Hi, I'd like us to do a remote-control humanoid toy robot for our online shop, for children from six up. It should stand 280 mm tall, glide and walk over smooth floors, steer, and swing its arms as it walks. Kids should be able to pose the arms and turn the head by hand. It also needs a lit face, sound, and a response to a hand waved in front of it. The infrared handset comes from our existing range, so you only design the robot. Plan on 100,000 a year.

We sell by parcel, and broken limbs are our main reason for returns. Packed with its arms down, the robot has to fit a carton 300 x 190 x 100 mm inside and survive a 1 m drop in it. Keep it under 500 g. A child who twists an arm or pushes a foot shouldn't break it, and it shouldn't fall over each time it starts or stops. I want at least 0.15 m/s on a hard floor, otherwise it looks dead in the videos.

Run it from a single 3.7 V lithium cell, with an hour of play per charge and a recharge in under three hours. The charging cable in the box is Micro-USB, with a plug body up to 10.6 x 8.5 mm. A parent must be able to change the cell with a screwdriver, with no loose screws for a child to swallow. It has to pass EN 71-1 and EN IEC 62115. We'd sell it at about 40 euros, so the packed robot can cost us 11 at the factory gate. How it's made and who makes it is up to you.

## Design

**1. What the floor, the child and the parcel ask**

At the 500 g limit the robot weighs 4.9 N. With 10 % rolling drag, gliding takes 0.5 N. The hard loads come from hands: a forced arm, or a foot pushed while the body is held. I take 10 N at the sole for the push. Every joint that a child can reach should slip or meet a stop before it breaks.

**2. Feet that slide instead of stepping**

True walking means standing on one leg. With the foot 34 mm off centre, the ankle must hold 0.5 × 9.81 × 0.034 = 0.17 N m. That is about what a small hobby servo gives at stall, and at least four would be needed. The price rules that out.

Instead, each foot has a driven wheel in front and a free roller 53 mm behind it. Both wheels together glide. Pulsed in turn, they slide one foot past the other, which looks like walking. For steering the wheels run at different speeds; the feet first slide apart, and then the robot turns.

If the mass sits at half height, about 25 mm behind the wheels, the robot starts to tip forward at atan(25/140) = 10°. The sole is therefore only 2 mm off the floor, and the toe reaches 20 mm ahead of the wheel to catch it.

**3. A motor and 32:1 gearing inside each foot**

A motor in the trunk would have to drive through hip and knee. A motor in the foot needs only two wires and keeps its mass low.

- The motor is a size 130 brushed type. A 10-tooth pinion, two 10/40 compound gears and a 20-tooth wheel gear, all module 0.5, give 4 × 4 × 2 = 32.
- Speed: 5500/32 = 172 rpm on a 24 mm tyre, or 0.22 m/s.
- Torque: 1 mN m × 32 × 0.75 = 0.024 N m, or 2 N at the floor.
- Without one compound gear the ratio is 8:1 and the force 0.5 N, less than the stride needs (decision 5).

The axle runs greased in moulded holes, and the compound gears turn greased on steel pins. Speeds and loads are low enough to do without ball bearings.

**4. Shins that stay upright**

A rigid leg swung 15° from the hip would lift the roller by 53 × sin 15° = 14 mm. So thigh and a rear link, both 49 mm between pivots, form a parallelogram between pelvis and shin. Each foot moves 49 × sin 15° = 12.7 mm either way and stays flat.

The price is a high link force. At the end of the stride the two bars are only 8.0 mm apart, so 10 N on the sole puts 10 × 97/8.0 = 120 N into the link. The link's 4 mm shaft is gripped 28 mm inboard: 120 × 28/6.3 = 530 MPa. That calls for C45 steel, hardened and tempered to a yield strength of at least 600 MPa. The link is an acetal I-section of 5 x 7 mm. A web ties the hip block's two shaft tubes together against twisting.

**5. Legs that swing the arms**

Arm motors would add two drives. Here a peg on each thigh, 8.5 mm from the hip, moves a rod by 2.2 mm, and the rod rocks a 5 mm shoulder crank by 24° each way. A rocker between the rods makes the legs move oppositely, and a tension spring centres them.

At full stride the spring pulls 9.9 N at a 5.9 mm lever. Shared over the relative travel of the feet, that is 58/95 = 0.6 N at the floor, against 2 N from the motor. Grip is the tighter limit: at 400 g, each tyre carries about 1 N. Hence the rubber tyre.

The rocker's pins stand on springy bows. Legs forced the same way bend these by 2.2 mm before the stride's stops take over.

**6. Joints that give way**

- Shoulder: the cap turns in its crank through a squeezed rubber ring. It should slip at about 0.1 N m (estimate, to be tested), while a raised arm of some 30 g needs under 0.02 N m.
- Spread (0 to 80°), elbow (0 to 90°) and neck (20° each way) hold their pose by rubber rings too. None has a motor.
- Ankle: a sprung finger holds the foot level up to about 0.3 N m, or 8 N at the sole, and then lets it tilt.

**7. Shells**

Walls are 1.8 mm ABS. Limbs split lengthwise, so that gears, links and wires are laid into an open half. Halves meet flat and locate on their screw posts. Each upper-arm half, thigh trim, instep dome and link serves both sides from one tool.

**8. Face, gestures and sound**

Ten LEDs shine through light guides in a smoked polycarbonate window, with black masks between the eye arcs. The handset's receiver looks through the same window. Behind the chest, two infrared emitters and a receiver stand in separate black tubes, so that no light passes straight from one to the other inside the chest. The 28 mm speaker sits in the back of the head.

**9. Power and wires**

The cell is a protected 500 mAh pouch, 25 x 32.5 x 7 mm, under a back cover with two captive screws. A board below it carries socket, charger and fuse. The charging opening is at least 11 x 8.8 mm. The main board sits behind the belly panel, with its sockets along the upper and lower edges, where fingers reach them during assembly.

Two motor wires run down each leg with slack at the pivots. Face and speaker leads pass a 9 mm bore in the neck. Ribs keep leads off the linkage.

**Making it**

- Shells, masks, hip block, gear plates, drive wheels: injection-moulded ABS. Parts need draft, and windows that lie across the joint have edges leaning 3° so that the steel shuts cleanly.
- Rods, cranks, rocker, links, rollers, compound gears: moulded acetal, for sliding.
- Pinion and wheel gear: moulded PA6, pressed on their shafts. Tyre: moulded TPE.
- Window and light guides: moulded polycarbonate.
- Axles, shafts and gear pins: C45 wire with rolled knurls. A cold-headed collar sets how deep the axles sit in their wheels and the shafts in the hip block.
- Spring: coiled stainless wire. Cell pad: die-cut foam. Boards: FR4.
- Bought: motors, cell, speaker, microphone, switch, rubber rings, E-clips, roller pins and 57 tapping screws.

**Assembly and service**

1. Load the outer foot half with pins, gears, motor, wheel, roller and dome.
2. Add the outer shin half, lay in wires and link, then close shin, foot and thigh. Join both legs to the hip block with its shafts and E-clips, and glue the trims over the clips.
3. Build arms, head, belly and chest separately.
4. Lay the trunk rear on its back. Add charging board, linkage and legs, then the belly panel; plug in motors and supply.
5. Fit pelvis front, arms and head, plug in the upper leads, and close the chest.
6. Fit the cell and its cover last. A parent opens only this cover; repairs undo screws, but trims, lenses, light masks, speaker and microphone are glued.

**Check against the brief**

The model that follows still has the rigid leg link. It must be changed as said below before it can be released.

- Height 280 mm: met.
- Carton: met; about 170 mm wide with arms down, and 86 mm deep with the feet side by side.
- Under 500 g: to be tested; the estimate is 400 g.
- 0.15 m/s: to be tested; 0.22 m/s calculated under light load.
- Steering, walking, arm swing and standing firm: to be tested. A full stride needs a friction coefficient above 0.6, so dust will shorten it.
- Handset, gestures, face and sound: provided for, to be tested.
- Posing by hand: to be tested for holding friction.
- One hour of play: to be tested. The average must stay below 0.5 A. Both motors at rated torque plus electronics draw 0.69 A, which is 43 minutes, but the tyres slip at about half that torque. Gliding takes 0.25 N per wheel, an eighth of the rated force. The motor's 0.27 A at 1 mN m and 0.8 A stalled at 3.8 mN m put its idling current at 0.08 A, so gliding draws about 0.08 + 0.19/8 = 0.10 A per motor. With electronics that is 2 × 0.10 + 0.15 = 0.35 A, or 1.4 hours; sound, starts and strides come on top. If the test shows more than 0.5 A, the cell and its charging current must grow.
- Recharge under three hours: to be tested; 0.5/0.28 = 1.8 h plus the final taper.
- 3.7 V cell: met. Micro-USB: the opening passes the plug's body; how well it mates with the socket behind is to be tested.
- Cell change with a screwdriver: met. Whether the screws stay in the cover is to be tested, because their threads are turned through its holes.
- Carton drop, EN 71-1 and EN IEC 62115: to be tested. The head's aerial is under 3 mm thick, so a folded card insert in the carton must hold the head by its ears and stand clear of the aerial. The insert isn't in the model yet and has to be drawn before the drop test.
- Forced limbs: missed for a pushed foot, the rest to be tested. Once the ankle reaches its stop, a hard push on a held robot can bend the link's shaft: it yields at 600 × 6.3/28 = 135 N in the link, or 11 N at the sole. The link needs a catch that slips at about half that load, ahead of the ankle, and clicks back; a tyre's grip of 1 N loads it with only 1 × 97/8.0 = 12 N. Its travel and the room for it in the thigh have to be worked out, its slipping force has to be tested, and it adds a part to each leg.
- 11 euros: not costed; parts, assembly and packing must be priced before release. Two motors, no arm drives, moulded bearings and shared tools serve it; 57 screws work against it.
- 100,000 a year: served by moulding and heading.

design.py (build123d, millimetres) builds the pieces and their assembly, and ends with product, the parts list, where each made piece names the folder of its shop programs. Its other words: bodies: what moves as one, the first standing still; joins: how the copies of a body hold; joints: a tree, each at 0 in the pose drawn; loops: pins that close a linkage; couples: gears, screws, belts and cables; followers: pushed along until they touch; rolls: how it runs on the floor; springs: their two ends; cables: drawn only; order: each copy with the way it comes from, and how far; show: about six seconds of the product at work; along: threaded on before the wire is fixed; limbs: a latch, tab or flap that bends as part of its piece; yearly: how many are made in a year; spec: the ratings, loads, sizes and flows of such a product; drives: what moves each axis; tools: tool points with their payload. Part 1 of 4:

FILE: design.py
"""Remote-control humanoid toy robot, 280 mm tall: moulded shells, a motor in each foot, parallelogram legs that swing the arms."""
import math
from functools import cache

from build123d import *

# Every moulding lies on its parting plane: u (X) across, v (Y) up the robot, w (Z) along the pull.
# Head and trunk: w points forward. Limbs: w points outward, u backward; the left one is drawn and the right one mirrored.
# Shell halves meet flat on their parting plane, located by the spigots of their screw posts in place of a lip

# ---- Moulding, screws and fits
WALL = 1.8
RIB = 1.4
DRAFT = 1
PIN_DRAFT = 0.6
SHUT_DRAFT = 3  # on the edges of windows, along which core and cavity shut on each other
CORNER_R = WALL / 2  # in the inside corners between walls
GATE_ROOM = 0.8  # left free in front of a gate, for its stub
PLAY, SLIP = 0.25, 0.15  # on the diameter of moulded pivots, and of seats that are glued
PIN_EDGE, LEAD = 0.3, 0.4  # the point of a steel pin; the lead-in of a bore or fork
LINE_W, LINE_DEPTH = 0.7, 0.4  # engraved panel lines
FAR = 60  # past any moulding
SCREW_D, SCREW_L, SHORT_SCREW_L = 2.3, 8, 6  # tapping screws
PILOT_D, CLEAR_D, HEAD_BORE_D = 1.8, 2.6, 4.9
PC_PILOT_D = 2  # in polycarbonate, which cracks round a tighter screw
CAPTIVE_L, WAIST_D, WAIST_L, CAPTIVE_HOLE_D = 10, 1.7, 5.2, 2  # the cell cover's screws: their threads are turned through its holes and then keep them there
BOSS_D, TUBE_D, SEAT_T, SPIGOT_H = 4.6, 7.2, 1.4, 0.8
BOARD_T = 1.2

# ---- Axes
HIP_Y, HIP_Z, THIGH_L = -5, 146, 49
KNEE_Z = HIP_Z - THIGH_L
LEG_X, FOOT_X = 31, 34
ANKLE = (16, 38)  # behind the knee, above the floor
SHOULDER_X, SHOULDER_Z, SHOULDER_TILT = 30.5, 212.5, 20
SPREAD_U, UPPER_ARM_L = 14, 37
STRIDE_MAX, NECK_MAX, SPREAD_RANGE, ELBOW_MAX = 15, 20, (0, 80), 90
ANKLE_FORWARD, ANKLE_BACK = 5, 10

STRIDE = 8
ARM_POSE = {1: (8, 21, 25), -1: (119, 41, 10)}  # left, right: shoulder forward, spread, elbow

# ---- Head. Rows along w: w, half width, chin, crown, fullness below and above the ears
EAR_Z, FACE_W = 252, 23.5
HEAD_FRONT_ROWS = [(0, 30, 229.5, 276, 0.9, 0.68), (8, 29.6, 229.8, 275.2, 0.9, 0.72), (15, 28.6, 230.3, 273, 0.93, 0.82), (20, 27.3, 231.1, 270, 0.98, 0.93),
                   (FACE_W, 25.2, 232.5, 266.8, 1, 1)]
HEAD_REAR_ROWS = [(0, 30, 229.5, 276, 0.9, 0.68), (8, 29.3, 230, 275, 0.86, 0.66), (16, 26.5, 232, 272, 0.78, 0.64), (22, 21.5, 236, 267.5, 0.68, 0.6),
                  (26, 13, 242, 261.5, 0.6, 0.58)]
CREST_FRONT = [(0, 10.5, 8, 280), (11, 10, 7.6, 279.4), (17, 9.2, 7, 276.5), (22.5, 8, 6.4, 270.5)]  # w, half width at foot and top, height
CREST_REAR = [(0, 10.5, 8, 280), (8, 10.2, 7.7, 279.2), (15, 9.4, 7, 275.8), (20, 8.4, 6.4, 270.5)]
CREST_FOOT_Z, CREST_SLOT, CREST_LINES_Z = 267.5, (3.4, 1.3, 272.6), (275.2, 277.4)
BROW, BROW_RISE = [(9, 267.2, 14), (16.5, 272, 4), (17.5, 282)], 0.8  # the plate round the crest
WINDOW, WINDOW_Z = (47, 31, 6), 249.5  # width, height, corner
WINDOW_GATE = (3.6, 0.6)  # width and depth of the relief under the window for the stub of its gate
EAR_D, EAR_STEP_U, EAR_CAP_D, EAR_TIP_U = 22.6, 33.5, 18.4, 38
EAR_FLANGE_D, EAR_FLANGE_U, EAR_GATE_FLAT = 20, (30.7, 31.9), 0.6  # the gate is sunk in a flat on the flange
AERIAL = [(-32.6, 261), (-32.3, 275, 0.9), (-30.4, 275, 0.9), (-29.8, 261)]
AERIAL_SIDE = [(3.4, 260), (1.4, 276)]  # half depth, height
WINDOW_T, FACE_FLOOR_W, FACE_BOARD_W = 1.6, 20.2, 13
EYE_U, EYE_Z, EYE_R, EYE_BRIDGE = 12.5, 251, (5.5, 7.6), 1.2
MOUTH_Z, MOUTH_R, MOUTH_ANGLE, MOUTH_W = 246.5, 7.5, 37, 2.4
FACE_OPENING = [(8, 235.8, 1), (8, 241.3, 1), (22, 241.3, 2), (22, 260.7, 2)]
FACE_SCREWS, HANDSET_RECEIVER = [(0, 258.3), (0, 243.9)], (0, 251.1)
HEAD_SCREWS, HEAD_MEET = [(u * s, v) for u, v in ((13, 268), (17, 236.6)) for s in (1, -1)], 4
SPEAKER_D, SPEAKER_T, SPEAKER_W = 28, 4.5, -19
GRILLE = [(-6, 6), (-3, 9), (0, 10), (3, 9), (6, 6)]  # height over the ears, half length
NECK_R, NECK_BORE_R, NECK_FLANGE_R, NECK_FLANGE_Z, NECK_SPIGOT_R, NECK_END_Z = 8, 4.5, 10.5, (225, 226.6), 6.5, 220
NECK_RING_Z, NECK_LUG = 222, (3.5, 13.5)

# ---- Trunk. Rows along v: height, half width, back, front, fullness of back and front
TRUNK_ROWS = [(150, 20.5, -16, 16, 0.65, 0.6), (165, 25.5, -20.5, 20.5, 0.7, 0.6), (172, 28, -21.8, 22, 0.7, 0.6), (180, 32, -23, 23.5, 0.7, 0.6), (187, 35, -24, 25.3, 0.7, 0.6),
              (195, 36.5, -25, 27, 0.72, 0.6),
              (205, 36, -25, 27.5, 0.72, 0.62), (214, 33.5, -24, 25.5, 0.72, 0.64), (222, 30, -21.5, 21.5, 0.72, 0.66), (227, 26, -18, 17, 0.72, 0.68),
              (231, 20, -13, 11.5, 0.72, 0.68)]
TRUNK_TOP = 228.8
BIB, BIB_RISE = [(0, 194), (11, 196.3), (20, 202.5), (25, 212), (24.5, 221), (19.5, 230)], 1.2
COLLAR = [(0, 223.5), (8, 224.2), (13, 226), (15.5, 231)]
PLATE_ARC = [(0, 214.7), (8, 213), (14.5, 208.5), (19, 202)]
CHEST_LINES = [[(20.3, 201.7), (38, 193)], [(32.3, 194.9), (29.3, 192), (28.6, 187.5), (30.3, 183.3)]]
CHEST_MARK = [(15, 214.3), (19.6, 214.8), (19.2, 210.8)]
SENSOR_D, SENSOR_PITCH, SENSOR_Z = 9, 10.5, 202
BELLY_TOP = [(0, 188.7), (11, 187.6), (21, 184.2), (31, 179), (40, 174)]
BELLY_SET_BACK, BELLY_BEVEL, BELLY_HALF = 1, 2.4, 29.7
BELT = [(12, 161.6, 8), (27, 173, 1.5), (40, 171.5, 1), (40, 159.6, 1), (24, 159.6, 10), (15.5, 154.5, 2), (13, 146, 2)]  # the front outline of the hip guard
BELT_ROWS = [(143, 24, -16, 17.5, 0.6, 0.55), (152, 30, -18.3, 19.6, 0.6, 0.55), (160, 33.5, -21.3, 22.4, 0.65, 0.6), (166, 34.5, -22.6, 22.8, 0.7, 0.62),
             (171, 31.8, -23, 22.8, 0.72, 0.64), (176, 27, -22.5, 22, 0.72, 0.64)]
PELVIS_ROWS = [(127.6, 8, -8.5, 8.5, 0.85, 0.85), (130.5, 12, -13, 13, 0.88, 0.88), (135, 14, -16, 16.3, 0.9, 0.9), (143, 15, -18, 19, 0.9, 0.9), (152, 15.3, -19, 21, 0.9, 0.9),
               (161, 15.3, -18, 19.5, 0.88, 0.85)]
PELVIS_LINE = [(0, 145.3), (5, 145.3), (9.5, 145.6), (12, 147.8), (13, 151.5)]
BELT_FLUTE = [(12.6, 157), (15.5, 158.2), (25.3, 169.6), (24.3, 169.8)]
# The facet on each wing opens upward and outward, so that it leaves no fin on the steep flank: w and outline at its back and front
BELT_FACET = [(7, [(28.8, 169.8), (31.5, 171.2), (34, 165.8), (30.8, 165)]), (15, [(27.4, 173), (33, 176.2), (38, 166.6), (30.7, 164.8)])]
PELVIS_CREASE = [(9.5, 144.6), (9.1, 138), (7.6, 131)]
PELVIS_TAB = (10, 138)  # width, top
KEY, KEY_Z = [(7.6, -5, 2.2), (0, 8.6, 2), (-7.6, -5, 2.2)], 168.6
KEY_SEAT_W, KEY_FACE_W = 16.6, 20.9
KEY_TRAVEL, KEY_FLOAT = 0.25, 0.3  # the switch's stroke; the key's free way before it
MIC_Z, MIC_FRAME, MIC_D, MIC_T, MIC_W = 180, 8.4, 6, 2.7, 19.4
BELLY_ARCH = [(0, 186), (6, 184), (10, 177), (11, 163.5)]
SENSOR_FACE_W = (28.3, 26.6)  # middle, sides
SENSOR_SEAT = 4.2

# ---- The inside and the back of the trunk
CHEST_SCREWS = [(u * s, v) for u, v in ((14.5, 220.5), (27, 189)) for s in (1, -1)]
BELLY_SCREWS = [(23, 176.3), (-23, 176.3)]
PELVIS_SCREWS = [(27.6, 166.5), (-27.6, 166.5), (0, 153.5)]
CHEST_MEET, BELLY_MEET, PELVIS_MEET = 2, -2, 0
MAIN_BOARD_W, MAIN_SCREWS = 7, [(15, 177.5), (-15, 177.5)]  # its back face
MAIN_BOTTOM, MAIN_TOP = 158.7, 194  # both edges stand out from behind the belly panel, so that a finger reaches their sockets
MAIN_BOARD = [(8, MAIN_BOTTOM, 1), (8, 162, 1), (15.5, 162, 1), (20, 168, 1), (20, MAIN_TOP, 0.5), (12.9, MAIN_TOP, 0.5), (12.9, 191.2, 1), (9.7, 191.2, 1), (9.7, MAIN_TOP, 0.5)]
SENSOR_BOARD_W, SENSOR_BOARD, SENSOR_SCREWS = 14, [(23, 194.8, 1.5), (23, 208.5, 1.5), (19, 211.2, 1.5)], [(19.5, 205), (-19.5, 205)]
EMITTER_TUBE, RECEIVER_TUBE = (2.4, 3.75), (4.4, 5.6)  # the sensor hood's radii on the board, inside and outside
CHARGE_BOARD_W, CHARGE_SCREWS = -10.9, [(11, 166), (-11, 166)]
CHARGE_BOARD = [(14.5, 159.5, 1.5), (14.5, 179.8, 1.5), (-14.5, 179.8, 1.5), (-14.5, 174, 1), (-20.8, 167, 1), (-20.8, 160.7, 1), (-18, 159.5, 1)]
USB_Z, USB_OPENING = 166, (11, 8.8)  # passes the largest body of a Micro-USB B plug, 10.6 x 8.5
CHARGE_LAMP, LAMP_HOLE_D = (-7.5, 168.6), 1.6
# The mouths of the main board's side-entry sockets. They lie on its front, so that the board stands between the leads and the linkage
PLUGS = {"supply": (-16.45, MAIN_TOP), "face": (-4.9, MAIN_TOP), "sensor": (4.9, MAIN_TOP), "speaker": (16.45, MAIN_TOP), "left motor": (5, MAIN_BOTTOM),
         "right motor": (-5, MAIN_BOTTOM)}
SENSOR_PLUG, FACE_PLUG, CELL_PLUG, SUPPLY_WIRES, MIC_WIRES = (0, 208.6), (0, 264.2), (-4, 176.3), (-19.2, 164), (0.5, 184.6)
PLUG_H, PIN_PITCH, RIBBON_PITCH = 5.7, 1.25, 0.7  # a mated upright 1.25 mm plug
FACE_PINS, SENSOR_PINS = "VSW GND EYES_UP EYES_LOW IR_IN GND", "+3V3 GND IR_IN IR_L IR_R"  # six and five ways, so that the two ribbons cannot be swapped
SIDE_PLUG, SUPPLY_PLUG = (1.5, 1.8), (2, 2.5)  # how far a mated side-entry plug stands out of the mouth, and its wires over the board
SADDLE_Z, SADDLE_HALF, SADDLE_W = 211.5, 9.8, 3.6  # the rib that holds the upper leads off the spring
CELL, CELL_Z, CELL_PAD_T = (25, 32.5, 7), 198, 3  # 702530 pouch with its protection board, which lies at the lower end; its foam pad, which the cover squeezes by a third
PROTECTION = (2.5, 4.5)  # length, thickness
COVER = [(16.8, 171.8, 2.5), (16.8, 189, 3), (22.8, 194, 3), (22.8, 200, 3), (14.5, 207, 3), (14.5, 216, 2.5)]
COVER_SCREWS, COVER_TONGUE = [(18.7, 197), (-18.7, 197)], (7, 10.4, 1.5)  # each tongue: from, to, how far it reaches under the back's wall
FRAME_W, FRAME_SCREWS = (-8.6, -7), [(18.6, 185), (-18.6, 185)]
COVER_W = FRAME_W[0] - CELL[2] - CELL_PAD_T * 2 / 3
ROD_U, ROD_TOP_U, ROD_W, GUIDES_Z, GUIDE_L = (7, 10.4), 12.4, (-2.5, 1), (157.5, 192.5), 2.6
ROCKER_Z, ROCKER_ARM, ROCKER_TAIL, ROCKER_W, ROCKER_PIN_D, ROCKER_POST_D = 165.5, 8.5, 15, (-6.7, -2.8), 2.6, 4
BOW_U, BOW_V, BOW_T = (3.8, 16.5), 11, 2  # the rocker's springy arms: inner and outer leg, top, thickness
SPRING_POST_Z, SPRING_D, SPRING_WIRE, SPRING_COILS, SPRING_W = 207, 4.6, 0.7, 26, -0.4
SPRING_TENSION = 3.5  # N, wound into its close coils
HIP_THROW, HIP_PEG_D, HIP_PEG_X, PEG_ROOT_D, PEG_ROOT_X = 8.5, 4, 8.8, 6.4, 15.9
LINK_OFFSET, LINK_SECTION, LINK_FLANGE, LINK_WEB = (11, -10), (5, 7), 1.7, 2.6
SHAFT_D, HIP_SHAFT_L, LINK_SHAFT_L, SHAFT_COLLAR = 4, 77, 70, (6.4, 1.2)
RETAINER_D, RETAINER_T, GROOVE_D, RETAINER_W, RETAINER_WAY = 7, 0.6, 3.2, 5.2, 5  # E-clip DIN 6799 3.2; the floor of its recess in the thigh, and its way in from below
HIP_TUBE_D, HIP_TUBE_HALF, SHAFT_GRIP = 7.2, (17, 14.8), 6  # the shafts' knurls are pressed into the grip until their collars meet the tubes
# The web that ties the hip block's tubes along their length, so that a push on one foot cannot twist them apart; it is bent round the rods' forks
HIP_WEB, HIP_WEB_HALF = [(3.3, 0), (0.3, 0), (0.3, -9.3, 3), (LINK_OFFSET[0], -11.4), (LINK_OFFSET[0], -6.6), (3.3, -6.6, CORNER_R)], 11
CHEEK_U, CHEEK_W = 1.7, 5.6  # the ribs either side of the hip block's middle plate; the edge of those in front, which also brace the lowest screw boss
CRADLES_U, CRADLE_W = (5.8, 9.6), -6.3  # the ribs in the back that bed the link shaft's tube; their edge behind the rods' forks
LEG_WIRE_HOLE = (0, -10)  # so low that the wires' window leaves a stout seat under the hip block
LEG_WIRE_D, LEG_PLUG_D = 4.4, 6.2  # the thigh's hole passes the motor's plug, 5.3 across its corners
ROD_TRAVEL = HIP_THROW * math.sin(math.radians(STRIDE_MAX))

# ---- Shoulder cap. Levels along w: w, bottom, top, length
CAP_LEVELS = [(0, -14, 14.5, 26), (8, -13.7, 14.2, 25.6), (13.6, -9.5, 12.2, 22), (14.4, -8, 11, 20.5)]
CAP_GAP = 0.3
CAP_SHIELD, CAP_SHIELD_RISE = [(4, -5.5, 5), (18.5, -5.5, 6), (18.5, 10.5, 1), (4, 10.5, 1)], 0.7

CAP_POST_SEAT = 8.4  # the shoulder that a friction ring bears on
JOURNAL_R, FLANGE_R, FLANGE_S, SPIGOT_R, SPIGOT_END = 5.5, 7.3, (2.3, 3.9), 4, 9  # trunnion, along the axis into the trunk
CRANK_R, CRANK_S, CRANK_THROW, CRANK_PIN_D, CRANK_PIN_END = 6.6, (4.1, 5.5, 11), 5, 3, 15.5
SHOULDER_RIB_S = 5.8

# ---- Arm. Rows along v: v, half depth, inner side, outer side, fullness
CUFF_ROWS = [(-28.7, 10.6, -10.4, 10.4, 0.72, 0.72), (-22, 10.9, -10.7, 10.7, 0.72, 0.72), (-18, 10.7, -10.5, 10.5, 0.7, 0.7), (-16.2, 9.8, -9.6, 9.6, 0.7, 0.7),
             (-14.9, 8.2, -8, 8, 0.68, 0.68)]
CUFF_BOTTOM = -28.4
CUFF_NOTCH, CUFF_NOTCH_W = [(13, -22.5), (10.25, -22.5), (10.05, -18.2), (9.1, -16.1), (13, -16.1)], 3  # it runs out along the pull
STEM_R, KNUCKLE_R, KNUCKLE_HALF = 5.5, 6, 5
STEM_SCREW_V, CUFF_SCREW_V = -9, -21.3
ELBOW_R, ELBOW_HALF, TONGUE_HALF, ELBOW_RING_D = 8, 10.6, 4, 10
# The forearm parts front and back: v, inner side, outer side, back, front, fullness
FOREARM_ROWS = [(-52, -5, 10, -6.5, 6.5, 0.66, 0.66), (-48.5, -9, 12.5, -10.6, 10.6, 0.68, 0.68), (-41, -12, 14.3, -13, 13, 0.7, 0.7), (-31, -12.4, 14, -13, 13, 0.7, 0.7),
                (-21, -11.6, 12.3, -12, 12, 0.7, 0.7),
                (-11, -10.8, 11, -11, 11, 0.7, 0.7), (10, -10.2, 10.2, -10.6, 10.6, 0.72, 0.72)]
CUFF_LINE_V, WRIST_V = -12.3, -32
GUARD = [(0, WRIST_V, 2), (6, -40, 6), (7.6, -51.5, 0.8)]  # the edge of the hand guard
FOREARM_SCREWS = [(0, -16.5), (7.5, -33)]
FOREARM_MARK = [(2.5, -23.5), (3.7, -23.5), (3.7, -27.5), (2.5, -27.5)]
FOREARM_PLATE, FOREARM_PLATE_HALF = [(11.5, -25), (15, -29, 1), (15, -36.5, 1), (12.5, -39)], 4
FINGER_PITCH, FINGER_JOINT = 5.2, 0.6
FINGER_LEVELS = [(8, -53.9, -34), (-1.5, -53.6, -34), (-7.5, -51, -36), (-11.5, -46, -38.5)]  # w, knuckle end, wrist end
THUMB, THUMB_W = [(-11, -32.6, 2), (-11, -46, 2.5), (-4.5, -47, 2.5), (-3, -39.5, 3), (1.5, -32.6, 1)], -15
FINGER_CURL, KNUCKLE_DIMPLE = [(-8.3, -48.5), (-8, -41), (-5.5, -37.6), (-1.8, -38.3), (-1.6, -41), (-4, -43.5), (-3, -47)], (1.8, -46.5)  # w, v
TANG_HALF, TANG_W = 5, (-3.4, -0.4)

# ---- Leg. Rows along v: v, front, back, inner side, outer side, fullness
THIGH_ROWS = [(-50, -13.5, 17.2, -16.7, 15.6, 0.95, 0.95), (-36, -14, 17.8, -16.5, 15.2, 0.95, 0.92), (-22, -14.5, 18.1, -15.8, 13.2, 0.92, 0.85),
              (-10, -14.5, 17.9, -14.6, 10.8, 0.88, 0.78), (0, -13.5, 16.5, -13.4, 8.4, 0.8, 0.72),
              (6, -11, 14, -11.3, 6, 0.72, 0.66), (10, -6.5, 9.5, -7.5, 3.8, 0.62, 0.6), (11.8, -1.5, 4.5, -2.8, 2.4, 0.58, 0.58)]
KNEE_R, KNEE_GAP, KNEE_BLOCK_R, KNEE_BLOCK_HALF = 8, 3.3, 10.5, 8.6
TRIM = [(5.8, 6, 1.8), (6.7, 0, 6), (5.5, -15.5, 8), (10, -23.5, 2.5), (8.5, -28.5, 2), (0, -25.5, 5)]  # the half outline
TRIM_AT, TRIM_LEAN, TRIM_CURVE_R, TRIM_RISE = (1.5, 8.1), 12.8, 30, 3.2
TRIM_PEG_D, TRIM_PEGS_V = 2.6, (-13, -21)
SHIN_ROWS = [(26, -11, 24, -12.5, 18.5, 0.95, 0.95), (40, -12.5, 25.5, -13, 19.3, 0.95, 0.95), (54, -13.2, 28, -14.4, 19.8, 0.92, 0.92), (68, -14, 27, -15.6, 18.6, 0.92, 0.9),
             (82, -14.8, 22.5, -16.6, 16.6, 0.95, 0.95), (98, -14.8, 19, -16.7, 15.6, 0.98, 0.98)]
CALF_ROUND = 0.8
SHIN_SIDE = [(-30, 37.9), (6.5, 37.9, 2), (10, 31.4, 2), (40, 31.4), (40, KNEE_Z - KNEE_GAP), (-30, KNEE_Z - KNEE_GAP)]
SHIN_SCREWS, THIGH_SCREW = [(-6.8, 45), (19, 66)], (-5, -24)
HEEL_STOP = [(22, 32.3), (29, 32.3), (29, 34.3), (22, 38)]
SHIN_SCOOPS, SCOOP_DEPTH = [[(-9.5, 74.5, 2.5), (-2, 74.5, 4), (7.5, 63.5, 0.6), (-9.5, 63.5, 4.5)], [(-10, 47.5, 2), (2, 47.5, 4), (11, 56.5, 0.6), (-9, 56.5, 5.5)]], 0.6
SHIN_LINE = [(9, 78), (14, 72), (17, 62), (17, 52)]
INSTEP, INSTEP_HALF = [(-11.8, 52), (-13.1, 50), (-14, 42, 15), (-16.3, 36), (-15.8, 33), (-12.6, 33), (-11.8, 38)], 7
ANKLE_R, ANKLE_HALF, LUG_HALF, ANKLE_DISH_D = 10, 17.2, 22.8, 13
# The ankle's detent, which holds the foot level up to 0.3 N m: a finger under the shin, curved about the ankle, whose nose drops into a notch in the foot
DETENT_R, DETENT_T, DETENT_WIDTH, DETENT_ANGLE, DETENT_TRACK_R, DETENT_NOTCH = 24.2, 1.8, 7, 28, 23.6, 0.9  # in the notch it lies unbent, so that it cannot creep

# ---- Foot. Rows: height, toe, heel, half widths at toe, waist and heel
FOOT_ROWS = [(0.5, -39.5, 41.5, 22.5, 20.3, 20.3), (6, -42, 44, 25, 22, 22.3), (20.4, -39.6, 42.9, 23.7, 21.9, 22.2), (21.6, -38.3, 42.1, 22.4, 21.4, 21.6),
             (30.5, -35.3, 39, 20.3, 20.3, 20), (37, -29, 33, 17.2, 18, 17)]
SOLE_Z = 2  # so low that the toe catches the robot when it leans forward
FOOT_SIDE = [(-50, SOLE_Z), (50, SOLE_Z), (50, 27), (32, 30, 6), (8, 30, 2), (4, 35.3, 3), (-18, 35.3, 20), (-50, 27.3)]
FOOT_TOPS = (-27, 2, 7)  # inside, where the instep starts and ends and the top of the heel starts
TOE_CREASE = [(-44, 16.3), (-38.5, 17.1, 6), (-33.5, 19.5), (-44, 19.5)]  # low enough to leave a sound lip under the ledge
FOOT_LINE = [(-27, 19.6), (-16, 19), (-8, 15), (-4, 8.5)]
HEEL_PAD, HEEL_PAD_RISE = [(9, 8.5, 2), (30, 8.5, 2.5), (29.5, 23.5, 2.5), (14, 23.5, 3)], 1.3
DOME_AT, DOME_LEAN, DOME_D, DOME_H = (-26.3, 33.2), 14, 15, 5.8
DOME_TAB = 1.8
TOE_SCREW, HEEL_SCREW = (-34.6, 14), (35, 21.5)
WHEEL_U, TYRE_D, TYRE_HALF, RIM_D = -19.8, 24, 8, 18

# ---- Inside the foot
ROLLER_U, ROLLER_D, ROLLER_HALF = 33.5, 13, 6
MODULE, PINION_Z, GEAR_Z, WHEEL_GEAR_Z, SHIFT, BACKLASH = 0.5, 10, 40, 20, 0.25, 0.1
TRAIN_RISE = 48  # degrees, from the wheel up to the second gear
PLATE_W, PLATE_SCREWS, PLATE_PILLAR = (8.5, 10.1), [(24.6, 13), (24.6, 22)], (-28.4, 21)
GEAR_W, GEAR_FACE, WHEEL_GEAR_FACE = 10.35, 1.8, 3.1  # the first plane, face widths
GEAR_GAP, WHEEL_GEAR_GAP = 0.45, 0.75  # between gears that overlap: more than their end play
GEAR_STEP, GEAR_L = GEAR_FACE + GEAR_GAP, WHEEL_GEAR_FACE + WHEEL_GEAR_GAP + GEAR_FACE
PINION_FACE, PINION_HUB_L = 3, 3.5
GEAR_PIN_D, GEAR_PIN_L, AXLE_D, AXLE_L, ROLLER_PIN_D, ROLLER_PIN_L = 1.5, 12.5, 2.5, 28, 2, 20
GEAR_PIN_W, AXLE_COLLAR = PLATE_W[0] + 0.2, (4, 0.8)
MOTOR = (20, 15, 25)  # size 130: diameter, across the flats, length
MOTOR_BOSS_D, MOTOR_SHAFT_D, MOTOR_SHAFT_L, MOTOR_EDGE_R = 6, 2, 10, 1  # the can is deep-drawn, so its front edge is round
WHEEL = (WHEEL_U, TYRE_D / 2)
ROLLER = (ROLLER_U, ROLLER_D / 2)
LAST_SPAN, SPAN = MODULE * (PINION_Z + WHEEL_GEAR_Z) / 2, MODULE * (PINION_Z + GEAR_Z) / 2
SECOND_GEAR = (WHEEL_U + LAST_SPAN * math.cos(math.radians(TRAIN_RISE)), WHEEL[1] + LAST_SPAN * math.sin(math.radians(TRAIN_RISE)))
FIRST_GEAR, MOTOR_AT = ((SECOND_GEAR[0] + k * SPAN, SECOND_GEAR[1]) for k in (1, 2))
GEAR_RATIO = WHEEL_GEAR_Z * GEAR_Z**2 / PINION_Z**3


# ---- Shapes that many mouldings use
def tan(degrees):
    return math.tan(math.radians(degrees))


def polar(r, degrees, centre=(0, 0)):
    return (centre[0] + r * math.cos(math.radians(degrees)), centre[1] + r * math.sin(math.radians(degrees)))


def both(half):
    """An outline's right half, followed by its mirror image."""
    return [*half, *[(-p[0], *p[1:]) for p in half[::-1] if p[0]]]


def across(half):
    """A line that starts on the centre line, with its mirror image before it."""
    return [*[(-u, v) for u, v in half[:0:-1]], *half]


def rect(u0, u1, v0, v1, r=0):
    return [(u0, v0, r), (u1, v0, r), (u1, v1, r), (u0, v1, r)]


def outline(corners, w=0, inset=0):
    """A closed outline through corners (u, v) or (u, v, radius) at height w, drawn in by inset."""
    points = [Vector(c[0], c[1], w) for c in corners]
    turn = math.copysign(1, sum(a.cross(b).Z for a, b in zip(points, points[1:] + points[:1])))
    ends = []
    for k, corner in enumerate(corners):
        a, b = (points[k] - points[k - 1]).normalized(), (points[(k + 1) % len(points)] - points[k]).normalized()
        p = points[k] + Vector(-a.Y - b.Y, a.X + b.X) * (turn * inset / (1 + a.dot(b)))
        if len(corner) > 2 and corner[2]:
            r, half = max(corner[2] - inset * math.copysign(1, turn * a.cross(b).Z), 0.2), math.acos(a.dot(b)) / 2
            ends.append((p - a * r * math.tan(half), p + (b - a).normalized() * r * (1 / math.cos(half) - 1), p + b * r * math.tan(half)))
        else:
            ends.append((p,))
    edges = []
    for here, there in zip(ends, ends[1:] + ends[:1]):
        edges += [Edge.make_three_point_arc(*here)] if len(here) == 3 else []
        edges.append(Edge.make_line(here[-1], there[0]))
    return Wire(edges)


def stack(corners, *levels):
    """The outline lofted through levels (w, inset)."""
    return Solid.make_loft([outline(corners, w, inset) for w, inset in levels], ruled=True)


def prism(corners, w0, w1, inset=0, draft=DRAFT):
    """The outline at w0, narrowing toward w1 by the draft; a negative draft widens it."""
    return stack(corners, (w0, inset), (w1, inset + abs(w1 - w0) * tan(draft)))


def slab(corners, half, inset=0, draft=DRAFT):
    """The outline on the parting plane, drafted to both sides."""
    lean = inset + half * tan(draft)
    return stack(corners, (-half, lean), (0, inset), (half, lean))


def rim_window(corners, half, inset=0):
    """A window in the rims of two halves. Its edges lean enough for the steel that forms it to shut on the cavity."""
    return slab(corners, half, inset, SHUT_DRAFT)


def turned(profile, u=0, v=0):
    """A profile (radius, w) revolved about the pull, standing at u, v."""
    return Pos(u, v) * Solid.revolve(Face(Wire.make_polygon([(r, 0, w) for r, w in profile])), 360, Axis.Z)


def peg(at, d, w0, w1, draft=PIN_DRAFT):
    """Diameter d at w0, narrowing toward w1 by the draft; a negative draft widens it."""
    return turned([(0, w0), (d / 2, w0), (d / 2 - abs(w1 - w0) * tan(draft), w1), (0, w1)], *at)


def lead_in(at, d, w, way, size=LEAD):
    """The chamfer of a hole of diameter d that opens at w and runs toward way."""
    return turned([(0, w - way * 0.05), (d / 2 + size + 0.05, w - way * 0.05), (d / 2 - 0.2, w + way * (size + 0.2)), (0, w + way * (size + 0.2))], *at)


def lying(profile, at=(0, 0), angle=0):
    """A profile (radius, length) revolved about a line in the parting plane; a pointed end keeps a small land."""
    first, *middle, last = profile
    lands = [[(0.8, end[1])] if end[1] != near[1] else [] for end, near in ((first, middle[0]), (last, middle[-1]))]
    corners = [(s, r, 0) for r, s in (first, *lands[0], *middle, *lands[1], last)]
    return Pos(*at) * Rot(0, 0, angle) * Solid.revolve(Face(Wire.make_polygon(corners)), 360, Axis.X)


def stroke(points, w0, w1, width=LINE_W):
    """A thin upright band along a smooth line."""
    path = Edge.make_spline([Vector(u, v, w0) for u, v in points])
    spots = [k / (2 * len(points)) for k in range(2 * len(points) + 1)]
    left, right = ([path @ t + (path % t).cross(Vector(0, 0, way * width / 2)) for t in spots] for way in (1, -1))
    rim = Wire([Edge.make_spline(left), Edge.make_line(left[-1], right[-1]), Edge.make_spline(right[::-1]), Edge.make_line(right[0], left[0])])
    return Solid.extrude(Face(rim), (0, 0, w1 - w0))


def field(points, close_v, w0, w1, shift=0):
    """All that lies between a smooth line, moved up by shift, and the height close_v."""
    line = [Vector(u, v + shift, w0) for u, v in points]
    corners = [line[-1], Vector(line[-1].X, close_v, w0), Vector(line[0].X, close_v, w0), line[0]]
    return Solid.extrude(Face(Wire([Edge.make_spline(line), *(Edge.make_line(a, b) for a, b in zip(corners, corners[1:]))])), (0, 0, w1 - w0))


def leaning(tool, v, draft):
    """The tool tipped about the line at height v in the parting plane, so that the edge it cuts has draft."""
    return tool.rotate(Axis((0, v, 0), (-1, 0, 0)), draft)


def beyond(side, w=0):
    """All that lies past the parting plane, seen from the half on that side."""
    return Solid.make_box(800, 800, 2 * FAR, Plane((-400, -400, w - 2 * FAR * (side > 0))))


def blended(rows, count):
    """Rows at even steps, on curves that pass through the given ones and never overshoot them."""
    steps = [math.hypot(b[0] - a[0], max(abs(q - p) for p, q in zip(a[1:5], b[1:5]))) for a, b in zip(rows, rows[1:])]
    rates = [[(q - p) / h for p, q in zip(a, b)] for a, b, h in zip(rows, rows[1:], steps)]
    slopes = [rates[0], *([2 * p * q / (p + q) if p * q > 0 else 0 for p, q in zip(a, b)] for a, b in zip(rates, rates[1:])), rates[-1]]
    out = []
    for i in range(count):
        s, k = i * sum(steps) / (count - 1), 0
        while k < len(steps) - 1 and s > steps[k]:
            s, k = s - steps[k], k + 1
        t, h = s / steps[k], steps[k]
        out.append([(1 + 2 * t) * (1 - t) ** 2 * a + t * (1 - t) ** 2 * h * p + t * t * (3 - 2 * t) * b + t * t * (t - 1) * h * q
                    for a, b, p, q in zip(rows[k], rows[k + 1], slopes[k], slopes[k + 1])])
    return out


def inside_of(rows, wall, count, open_start):
    """Even rows of the surface that lies wall under that of the given rows (over it, if wall is negative)."""
    fine, out = blended(rows, 500), []
    first, last = rows[0][0] + (-0.5 * abs(wall) if open_start else wall), rows[-1][0] - wall
    low, high = (max, min) if wall > 0 else (min, max)
    for row in blended(rows, 24) if wall else ():
        v = first + (last - first) * (row[0] - rows[0][0]) / (rows[-1][0] - rows[0][0])
        near = [(r, math.copysign(math.sqrt(max(wall**2 - (r[0] - v) ** 2, 0)), wall)) for r in fine if abs(r[0] - v) <= abs(wall) + 1e-6]
        out.append([v, *(low(r[i] + d for r, d in near) if i % 2 else high(r[i] - d for r, d in near) for i in range(1, 5)), *row[5:]])
    return blended(out or rows, count)


def section(v, u0, u1, w0, w1, full0, full1, mid, lean, back):
    """The outline across a body at v: a fullness of 0.55 gives an ellipse, 1 nearly a square. Both halves lean in from mid."""
    edges = []
    for high, full in ((w1 - mid, full1), (w0 - mid, full0)):
        reach = (u1 - u0) / 2 - lean * abs(high)
        points = [Vector(u1, v, mid), Vector((u0 + u1) / 2, v, mid + high), Vector(u0, v, mid)]
        ways = [Vector(-lean * abs(high), 0, high) * (3 * full * back), Vector(-3 * full * reach, 0, 0), Vector(-lean * abs(high), 0, -high) * (3 * full)]
        edges.append(Edge.make_spline(points, ways, parameters=[0, 1, 2], scale=False))
    return Wire(edges)


def body(rows, wall=0, count=14, back=1):
    """A smooth solid along v through rows (v, u0, u1, w0, w1, fullness below and above), drafted from the parting plane."""
    rows = [(r[0], -r[1], *r[1:]) if len(r) == 6 else r for r in rows]
    return Solid.make_loft([section(*r, 0, tan(1.5 * DRAFT), back) for r in inside_of(rows, wall, count, False)])


def cup(rows, mid, side, wall=0):
    """A smooth solid along the pull through rows (w, half width, bottom, top, fullness below and above mid)."""
    rows = inside_of([(r[0], -r[1], *r[1:]) for r in rows], wall, 9, True)
    upright = Plane((0, 0, 0), x_dir=(-side, 0, 0), z_dir=(0, 1, 0))
    return Solid.make_loft([upright * section(*r, mid, 0, 1) for r in rows])


def fused(*solids):
    return solids[0].fuse(*solids[1:])


def common(a, b):
    solids = (a & b).solids()
    return solids[0] if len(solids) == 1 else Compound(solids)


def engraved(skin_below, tools):
    """What the tools take from a surface, down to the one below it."""
    return [tool.cut(skin_below) for tool in tools]


def ribbed(room, ribs):
    """The room less ribs that stand on its wall, with their roots rounded."""
    for rib in ribs:
        left = room.cut(rib).solid()
        room = left.fillet(CORNER_R, [edge for edge in new_edges(room, rib, combined=left) if abs((edge @ 0.5).Z) > WALL])
    return room


def half_shell(form, room, side, fittings=()):
    """The half of a hollow body on that side, with its bosses and ribs left standing in the room."""
    void = room.fuse(beyond(side))
    return form.cut(void.cut(*fittings) if fittings else void)


# ---- A screw post: a boss on the +w half (way 1) meets a tube on the other half at the height meet
def boss(at, meet, way=1):
    return peg(at, BOSS_D, meet, meet + way * 40, -PIN_DRAFT)


def pilot(at, meet, depth=SCREW_L - 0.5, way=1, d=PILOT_D):
    """The hole that a tapping screw cuts its thread in, with its lead-in."""
    r = d / 2
    return turned([(0, meet - way * 0.2), (r + 0.4, meet - way * 0.2), (r, meet + way * 0.3), (r - depth * tan(PIN_DRAFT), meet + way * depth), (0, meet + way * depth)], *at)


def tube(at, meet):
    return peg(at, TUBE_D, meet + SPIGOT_H, meet - 40, -PIN_DRAFT)


def head_bore(at, meet, hole_d=CLEAR_D):
    """The socket for the boss, the screw's hole and the bore for its head."""
    socket, hole, head = (BOSS_D + 0.15) / 2, hole_d / 2, HEAD_BORE_D / 2
    return turned([(0, meet + SPIGOT_H + 0.1), (socket + 0.1, meet + SPIGOT_H + 0.1), (socket, meet), (hole, meet), (hole, meet - SEAT_T), (head, meet - SEAT_T),
                   (head + 40 * tan(PIN_DRAFT), meet - 40), (0, meet - 40)], *at)


def pivot_meet(half):
    """Where the boss of a pivot post ends, if the link that turns on it is twice half wide."""
    return -half - 0.1 - SPIGOT_H


def pivot_bore_r(length):
    return (BOSS_D + PLAY) / 2 + length * tan(PIN_DRAFT)


# ---- The skin: each link's outer body; with a wall, the surface that lies so far under it
def crest(side, wall=0):
    rows = CREST_FRONT if side > 0 else CREST_REAR
    wires = []
    for k, (w, foot, top, z) in enumerate(rows):
        w = w - wall * 1.4 * k / (len(rows) - 1) - 0.5 * wall * (k == 0)
        corners = [(foot - wall, CREST_FOOT_Z - 4 * bool(wall)), (top - wall, z - wall, 1.6 - 0.6 * wall)]
        wires.append(Plane.XY.offset(side * w) * outline(both(corners)))
    return Solid.make_loft(wires, ruled=True)


@cache
def head_dome(side, wall=0):
    return cup(HEAD_FRONT_ROWS if side > 0 else HEAD_REAR_ROWS, EAR_Z, side, wall)


@cache
def head_form(side, wall=0):
    brow = [] if wall else [common(head_dome(side, -BROW_RISE), prism(both(BROW), 0, side * (FACE_W - 1.3)))]
    return head_dome(side, wall).fuse(*brow, crest(side, wall))


@cache
def torso(wall=0):
    return body(TRUNK_ROWS, wall, 16)


def shoulder_flats(wall=0):
    """The front outline that gives the chest its flat top and the two leaning shoulder faces; below, it runs inside the hip guard."""
    high, low = ((SHOULDER_X - (z - SHOULDER_Z) * tan(SHOULDER_TILT), z) for z in (TRUNK_TOP, 180))
    return slab(both([(12, 152), (24, BELT[3][1] + 0.7), (low[0], BELT[3][1] + 0.7), low, (*high, 2.5)]), 35, wall, PIN_DRAFT)


@cache
def chest_form(wall=0):
    return common(torso(wall), shoulder_flats(wall))


@cache
def belt_form(wall=0):
    return common(body(BELT_ROWS, wall, 10), slab(both(BELT), 30, wall, PIN_DRAFT))


@cache
def crotch(wall=0):
    return common(body(PELVIS_ROWS, wall, 12), slab(rect(-20, 20, PELVIS_ROWS[0][0] + 0.3, PELVIS_ROWS[-1][0] - 0.4), 25, wall))


@cache
def cap_form(wall=0):
    """The shoulder cap: u runs outward along the shoulder's axis from the trunk's face."""
    def level(w, bottom, top, length):
        start = CAP_GAP + abs(w) * tan(DRAFT)
        return outline([(start, bottom + 1, 1), (length, bottom, 9), (length, top, 4.5), (start, top - 1, 1)], w - math.copysign(wall, w) * (abs(w) / CAP_LEVELS[-1][0]) ** 0.7,
                       wall)
    return Solid.make_loft([level(-w, *sizes) for w, *sizes in CAP_LEVELS[:0:-1]] + [level(*sizes) for sizes in CAP_LEVELS], ruled=True)


@cache
def thigh_skin(wall=0):
    return body(THIGH_ROWS, wall, 16)


@cache
def shin_skin(wall=0):
    return body(SHIN_ROWS, wall, 10, CALF_ROUND)


@cache
def foot_skin(wall=0):
    wires = []
    for z, toe, heel, *halves in FOOT_ROWS:
        z, toe, heel, (front, waist, rear) = z - wall * 0.4, toe + wall * 1.1, heel - wall * 1.1, (h - wall * 1.05 for h in halves)
        edges = []
        for side in (1, -1):
            points = [(toe, z, 0), (-17, z, side * front), (10, z, side * waist), (26, z, side * rear), (heel, z, 0)]
            ways = [(1.6, 0, 2.3 * side * front), (-1.9 * (toe + 17), 0, 0), (18, 0, 0), (1.9 * (heel - 26), 0, 0), (1.6, 0, -2.5 * side * rear)]
            edges.append(Edge.make_spline([Vector(p) for p in points], [Vector(t) for t in ways], parameters=range(5), scale=False))
        wires.append(Wire(edges))
    return Solid.make_loft(wires, ruled=True)


@cache
def forearm_skin(wall=0):
    return body(FOREARM_ROWS, wall, 12)


def finger(k):
    """One of the four curled fingers, counted from the front."""
    u, short = (k - 1.5) * FINGER_PITCH, (0.6, 0, 0.4, 1.6)[k]
    halves = [FINGER_PITCH / 2 + more for more in (0.45, 0.33, 0.24, 0.15)]
    w, knuckle, _ = FINGER_LEVELS[1]
    joint = prism(rect(u - 5, u + 5, knuckle - 2, knuckle + short + FINGER_JOINT), w - 0.2, w - 4, 0, -DRAFT)
    return Solid.make_loft([outline(rect(u - h, u + h, v0 + short, v1, 1.5), w + short * (w < -5)) for (w, v0, v1), h in zip(FINGER_LEVELS, halves)], ruled=True).cut(joint)


# ---- Head
def window_outline():
    width, height, corner = WINDOW
    return rect(-width / 2, width / 2, WINDOW_Z - height / 2, WINDOW_Z + height / 2, corner)


def head_room(side, wall=WALL):
    return head_form(side, wall).cut(beyond(-1, FACE_FLOOR_W + WALL - wall)) if side > 0 else head_form(side, wall)


def head_outside(side):
    """The ear rings, the aerial and the neck with its flange, for the half on that side."""
    low, high = NECK_FLANGE_Z
    neck = lying([(0, NECK_END_Z), (NECK_SPIGOT_R - 0.4, NECK_END_Z), (NECK_SPIGOT_R, NECK_END_Z + 0.5), (NECK_SPIGOT_R, low - 0.2), (NECK_FLANGE_R, low),
                  (NECK_FLANGE_R, high - 0.1), (NECK_R, high),
                  (NECK_R, TRUNK_TOP + 0.1), (NECK_FLANGE_R, TRUNK_TOP + 0.25), (NECK_FLANGE_R, TRUNK_TOP + 2), (0, TRUNK_TOP + 2)], angle=90)
    rings = [lying([(0, 26), (EAR_D / 2, 26), (EAR_D / 2, EAR_STEP_U - 0.7), (EAR_D / 2 - 0.7, EAR_STEP_U), (0, EAR_STEP_U + 0.3)], (0, EAR_Z), angle) for angle in (0, 180)]
    aerial = common(slab(AERIAL, 4), sideways(both(AERIAL_SIDE), -EAR_TIP_U, 0))
    return [s.cut(beyond(side)) for s in (neck, *rings, aerial)]


def head_notches():
    """The way through the neck and the seats of the ear caps."""
    r, flange, (u0, u1) = EAR_CAP_D / 2 + 0.1, EAR_FLANGE_D / 2 + 0.1, EAR_FLANGE_U
    seats = [lying([(0, 24), (r, 24), (r, u0 - 0.15), (flange, u0 - 0.1), (flange, u1 + 0.1), (r, u1 + 0.15), (r, 36), (0, 40)], (0, EAR_Z), angle) for angle in (0, 180)]
    return [*seats, lying([(0, NECK_END_Z - 0.6), (NECK_BORE_R, NECK_END_Z - 0.3), (NECK_BORE_R, 234), (0, 234)], angle=90)]


def face_openings():
    width, height, z = CREST_SLOT
    recess = prism(window_outline(), MASK_W, FACE_W + 1, -0.1, -DRAFT)
    half, sill = WINDOW_GATE[0] / 2, WINDOW_Z - WINDOW[1] / 2
    relief = prism(rect(-half, half, sill - WINDOW_GATE[1], sill + 1, 0.5), MASK_W, FACE_W + 1, 0, -DRAFT)
    return [recess.fuse(relief), prism(rect(-width / 2, width / 2, z - height / 2, z + height / 2, 0.5), 12, 26, 0, -PIN_DRAFT)]


def make_head_front():
    with BuildPart() as head:
        add(head_form(1).fuse(*head_outside(1)))
        rim = prism(both(FACE_OPENING), FACE_BOARD_W + BOARD_T, FACE_W, -1.2, -DRAFT)
        add(head_room(1).cut(rim, *[boss(at, HEAD_MEET) for at in HEAD_SCREWS]), mode=Mode.SUBTRACT)
        add([*head_notches(), *[pilot(at, HEAD_MEET, 10) for at in HEAD_SCREWS]], mode=Mode.SUBTRACT)
        add([*face_openings(), prism(both(FACE_OPENING), FACE_BOARD_W, FACE_W, -0.1, PIN_DRAFT)], mode=Mode.SUBTRACT)
        add(engraved(crest(1, LINE_DEPTH), [prism(rect(-6, 6, z - LINE_W / 2, z + LINE_W / 2), 11, 30, 0, 0) for z in CREST_LINES_Z]), mode=Mode.SUBTRACT)
    return head.part


def grille():
    return [prism(rect(-half, half, EAR_Z + v - 0.6, EAR_Z + v + 0.6, 0.5), -22, -28, 0, -DRAFT) for v, half in GRILLE]


def make_head_rear():
    with BuildPart() as head:
        add(head_form(-1).fuse(*head_outside(-1)))
        r = SPEAKER_D / 2
        seat = turned([(r + 0.15, SPEAKER_W + 3), (r + 1.3, SPEAKER_W + 3), (r + 1.5, -28), (r - 1.4, -28), (r - 1.2, SPEAKER_W), (r + 0.1, SPEAKER_W)], 0, EAR_Z)
        add(head_room(-1).cut(seat, *[tube(at, HEAD_MEET) for at in HEAD_SCREWS]), mode=Mode.SUBTRACT)
        add([tube(at, HEAD_MEET).cut(beyond(1)) for at in HEAD_SCREWS])
        half, reach = NECK_LUG
        add(prism(rect(-half, half, NECK_FLANGE_Z[0] + 0.05, NECK_FLANGE_Z[1] - 0.15), -NECK_FLANGE_R + 1, -reach))
        add([*head_notches(), *grille(), *[head_bore(at, HEAD_MEET) for at in HEAD_SCREWS]], mode=Mode.SUBTRACT)
    return head.part


def make_ear_cap():
    r, flange, (u0, u1) = EAR_CAP_D / 2, EAR_FLANGE_D / 2, EAR_FLANGE_U
    edge, tip = EAR_STEP_U + 1 - u0, EAR_TIP_U - u0
    with BuildPart() as cap:
        with BuildSketch(Plane.XZ):
            with BuildLine():
                Polyline((r - RIB - 0.1, edge - 0.8), (r - RIB, 0), (flange, 0), (flange, u1 - u0), (r, u1 - u0), (r - 0.1, edge))
                TangentArc((0, tip), (r - 0.1, edge), tangent=(1, 0))
                Line((0, tip), (0, tip - WALL))
                TangentArc((0, tip - WALL), (r - RIB - 0.1, edge - 0.8), tangent=(1, 0))
            make_face()
        revolve(axis=Axis.Z)
        add(prism(rect(flange - EAR_GATE_FLAT, flange + 1, -r, r), 0, u1 - u0, 0, -DRAFT), mode=Mode.SUBTRACT)
    return cap.part


def eye_arcs(play=0):
    """The four lit arcs of an eye, as a sketch."""
    with BuildSketch() as arcs:
        Circle(EYE_R[1] + play)
        Circle(EYE_R[0] - play, mode=Mode.SUBTRACT)
        for angle in (0, 90):
            Rectangle(FAR, EYE_BRIDGE - 2 * play, rotation=angle, mode=Mode.SUBTRACT)
    return arcs.sketch


def mouth_arc(play=0):
    with BuildSketch() as mouth:
        with BuildLine():
            CenterArc((0, 0), MOUTH_R, -90 - MOUTH_ANGLE, 2 * MOUTH_ANGLE)
        SlotArc(mouth.pending_edges[0], MOUTH_W + 2 * play)
    return mouth.sketch


MASK_W, GUIDE_T = FACE_W - WINDOW_T, 1.2  # the window's back; the light guides' flange


def make_face_window():
    with BuildPart() as window:
        add(prism(window_outline(), MASK_W, FACE_W))
        tip = FACE_BOARD_W + BOARD_T
        add([peg(at, BOSS_D, tip, MASK_W, -PIN_DRAFT) for at in FACE_SCREWS])
        add([pilot(at, tip, MASK_W - tip + 0.3, d=PC_PILOT_D) for at in FACE_SCREWS], mode=Mode.SUBTRACT)
        with BuildSketch(Plane.XY.offset(MASK_W)):
            with Locations((EYE_U, EYE_Z), (-EYE_U, EYE_Z)):
                add(eye_arcs(SLIP / 2))
            with Locations((0, MOUTH_Z)):
                add(mouth_arc(SLIP / 2))
        extrude(amount=WINDOW_T, mode=Mode.SUBTRACT)
    return window.part


def make_light_mask():
    """Four wells behind an eye, one for each LED; it stands on the board and holds the light guide in the window."""
    depth, r = MASK_W - GUIDE_T - FACE_BOARD_W - BOARD_T, EYE_R[1] + 0.4
    with BuildPart() as mask:
        add(turned([(r, 0), (r + 1.15, 0), (r + 1.08, depth), (r + 0.07, depth)]))
        add([Rot(0, 0, angle) * prism(rect(-r - 0.5, r + 0.5, -EYE_BRIDGE / 2, EYE_BRIDGE / 2), 0, depth, 0, PIN_DRAFT) for angle in (0, 90)])
    return mask.part


def make_eye_guide():
    with BuildPart() as guide:
        with BuildSketch():
            Circle(EYE_R[1] + 0.8)
            Circle(EYE_R[0] - 0.8, mode=Mode.SUBTRACT)
        extrude(amount=-GUIDE_T)
        extrude(eye_arcs(), amount=WINDOW_T)
    return guide.part


def make_mouth_guide():
    with BuildPart() as guide:
        extrude(mouth_arc(0.8), amount=-GUIDE_T)
        extrude(mouth_arc(), amount=WINDOW_T)
    return guide.part

def board(corners, holes):
    """A bare circuit board, with its screw holes."""
    with BuildPart() as bare:
        with BuildSketch():
            add(Face(outline(corners)))
            with Locations(*holes):
                Circle(CLEAR_D / 2, mode=Mode.SUBTRACT)
        extrude(amount=BOARD_T, dir=(0, 0, 1))
    return bare.part


FACE_BOARD = both([(8.8, 235, 1), (8.8, 240.5, 1), (22.8, 240.5, 2), (22.8, 261.5, 2), (6, 261.5, 1), (6, 266.8, 1)])


def make_face_board():
    return board(FACE_BOARD, FACE_SCREWS)


# ---- Trunk
def on_shoulder(s):
    """From the cap's frame (u along the axis) to the trunk's, on the left (s = 1) or the right."""
    return Pos(s * SHOULDER_X, SHOULDER_Z) * Rot(0, 0, 90 - s * (90 - SHOULDER_TILT))


def belt_top(shift):
    """All that lies over the hip guard's upper edge."""
    (u0, v0, r), (u1, v1, _) = BELT[:2]
    return prism(both([(u0, v0, r), (u1 + 13, v1 + 13 * (v1 - v0) / (u1 - u0)), (u1 + 13, 240)]), -20, 40, shift, 0)


@cache
def hips_room(wall=WALL):
    return fused(belt_form(wall), crotch(wall), chest_form(wall))


def trunk_notches():
    """Seats and windows that lie on the parting line: neck, shoulders, hip block, hip pegs and leg wires."""
    ring, spigot = NECK_SPIGOT_R + 1.25, NECK_SPIGOT_R + 0.2
    neck = lying([(0, 216), (spigot, 217), (spigot, NECK_RING_Z - 1), (ring, NECK_RING_Z - 0.9), (ring, 224), (NECK_R + PLAY / 2, 224.2), (NECK_R + PLAY / 2, 232), (0, 233)],
                 angle=90)
    journal, crank = JOURNAL_R + PLAY / 2, CRANK_R + PLAY / 2
    shoulders = [on_shoulder(s) * lying([(0, 5), (journal, 4), (journal, -3), (crank, -3.2), (crank, -9), (0, -9)]) for s in (1, -1)]

    def window(v, half, at, depth, corner):
        """Through both sides of the pelvis, from the parting plane to w = depth; its half height is that at w = at."""
        side = math.copysign(1, depth)
        mouth, floor = (half + side * (at - w) * tan(SHUT_DRAFT) for w in (-side, depth))
        way = Pos(0, v, 0) * Rot(0, 90, 0) * prism([(side, -mouth), (-depth, -floor, corner), (-depth, floor, corner), (side, mouth)], -19, 19, 0, 0)
        return common(way, rim_window(rect(-18, 18, v - 10, v + 10), 12))

    r, hip, link, wires = HIP_TUBE_D / 2 + 0.1, -HIP_Y, -HIP_Y - LINK_OFFSET[0], -HIP_Y - LEG_WIRE_HOLE[0]
    front = [window(HIP_Z, r, hip, hip + r, r - 0.1), window(HIP_Z + LEG_WIRE_HOLE[1], LEG_WIRE_D / 2, 0, wires + 3, 1.6)]
    rear = [window(HIP_Z + LINK_OFFSET[1], r, link, link - r, r - 0.1), window(HIP_Z, ROD_TRAVEL + HIP_PEG_D / 2 + 0.15, hip - HIP_THROW, -6.2, 1)]
    return {"neck": [neck, *shoulders], 1: front, -1: rear}


def bearing_ribs(side):
    """The ribs that carry the neck's friction ring and the shoulder cranks."""
    ribs = [on_shoulder(s) * prism(rect(-SHOULDER_RIB_S - RIB, -SHOULDER_RIB_S, -10.5, 10.5), 0, side * 30, 0, -PIN_DRAFT) for s in (1, -1)]
    reach = CHEST_SCREWS[0][0] - (TUBE_D / 2 + 0.6 if side > 0 else TUBE_D / 2 - 0.9)
    return [*ribs, prism(rect(-reach, reach, NECK_RING_Z - 1.9, NECK_RING_Z + 1), 0, side * 30, 0, -PIN_DRAFT)]


def rod_keepers(z, u0, u1):
    return [prism(rect(s * u0, s * u1, z - RIB / 2, z + RIB / 2), ROD_W[1] + 0.3, 30, 0, -PIN_DRAFT) for s in (1, -1)]


def hip_ribs(places, low, high, w):
    """Pairs of upright ribs from their edge at w to the pelvis's wall; the windows for the hip block notch them."""
    return [prism(rect(s * u, s * (u + RIB), low, high), w, math.copysign(30, w), 0, -PIN_DRAFT) for u in places for s in (1, -1)]


def sensor_places():
    return [(k * SENSOR_PITCH, SENSOR_Z, SENSOR_FACE_W[abs(k)]) for k in (-1, 0, 1)]


def under_chest():
    return field(across(BELLY_TOP), 120, -FAR, FAR)


def make_chest():
    with BuildPart() as chest:
        bib = common(torso(-BIB_RISE), common(field(across(BIB), 232, 6, 34), shoulder_flats(0.3)))
        seats = [peg((u, v), SENSOR_D + 2.4, w - SENSOR_SEAT, 32, -DRAFT) for u, v, w in sensor_places()]
        fittings = [*rod_keepers(GUIDES_Z[1], ROD_TOP_U - 2.2, ROD_TOP_U), *seats, *[boss(at, CHEST_MEET) for at in CHEST_SCREWS],
                    *[boss(at, SENSOR_BOARD_W + BOARD_T) for at in SENSOR_SCREWS]]
        add(half_shell(chest_form().fuse(bib), ribbed(chest_form(WALL), bearing_ribs(1)), 1, fittings))
        add(under_chest(), mode=Mode.SUBTRACT)
        add([*trunk_notches()["neck"], *[peg((u, v), SENSOR_D + SLIP, 20, 32, 0) for u, v, w in sensor_places()]], mode=Mode.SUBTRACT)
        add(peg((0, SENSOR_Z), SENSOR_D + 0.95, SENSOR_FACE_W[0] - SENSOR_SEAT, 20, -DRAFT), mode=Mode.SUBTRACT)
        add([*[pilot(at, CHEST_MEET, 11) for at in CHEST_SCREWS], *[pilot(at, SENSOR_BOARD_W + BOARD_T, 5.6) for at in SENSOR_SCREWS]], mode=Mode.SUBTRACT)
        lines = [stroke([(s * u, v) for u, v in line], 3, 35) for line in CHEST_LINES for s in (1, -1)]
        add(engraved(torso(LINE_DEPTH), lines), mode=Mode.SUBTRACT)
        add(field(across(BELLY_TOP), 170, 3, 35, BELLY_BEVEL).cut(torso(LINE_DEPTH + 0.15)), mode=Mode.SUBTRACT)
        marks = [prism([(s * u, v) for u, v in CHEST_MARK], 10, 35, 0, 0) for s in (1, -1)]
        add(engraved(torso(0.6 - BIB_RISE), [stroke(across(PLATE_ARC), 10, 35), *marks]), mode=Mode.SUBTRACT)
        add(field(across(COLLAR), 235, 10, 35).cut(torso(-0.2)), mode=Mode.SUBTRACT)
    return chest.part


def make_sensor_window():
    r, flange = SENSOR_D / 2, -SENSOR_SEAT
    with BuildPart() as window:
        with BuildSketch(Plane.XZ):
            Polygon((0, -0.3), (r - 2.2, -0.5), (r - 1.3, -0.9), (r - 1, 0), (r - 0.25, 0), (r - 0.05, -0.3), (r, flange), (r + 0.4, flange), (r + 0.4, flange - 1),
                    (r - 1.2, flange - 1), (r - 1.3, -2), (0, -1.7), align=None)
        revolve(axis=Axis.Z)
    return window.part


def make_sensor_hood():
    """Three black tubes, clamped between the board and the windows. Those of the emitters reach up into their windows, so that no light gets to the receiver inside the chest.."""
    foot, face = SENSOR_BOARD_W + BOARD_T, SENSOR_FACE_W[1]
    flange, (bore, wall), (wide_bore, wide_wall) = face - SENSOR_SEAT - 1, EMITTER_TUBE, RECEIVER_TUBE
    with BuildPart() as hood:
        for s in (1, -1):
            add(turned([(bore, foot), (wall, foot), (wall - 0.07, flange), (3.1, flange), (3.05, face - 2.1), (bore - 0.3, face - 2.1)], s * SENSOR_PITCH, SENSOR_Z))
            add(prism(rect(s * (wide_bore + 0.5), s * (SENSOR_PITCH - bore - 0.5), SENSOR_Z - RIB / 2, SENSOR_Z + RIB / 2), foot, foot + 3))
        add(turned([(wide_bore, foot), (wide_wall, foot), (wide_wall - 0.08, flange + 0.7), (wide_bore - 0.08, flange + 0.7)], 0, SENSOR_Z))
    return hood.part


def key_outline():
    return [(u, KEY_Z + v, r) for u, v, r in KEY]


def belly_openings():
    half = MIC_FRAME / 2
    return [prism(key_outline(), KEY_SEAT_W - 1, 26, -0.2, -DRAFT), prism(rect(-half, half, MIC_Z - half, MIC_Z + half, 1.5), MIC_W + 1.4, 26, 0, -3 * DRAFT),
            peg((0, MIC_Z), 4.2, MIC_W - 1, 26, -DRAFT)]
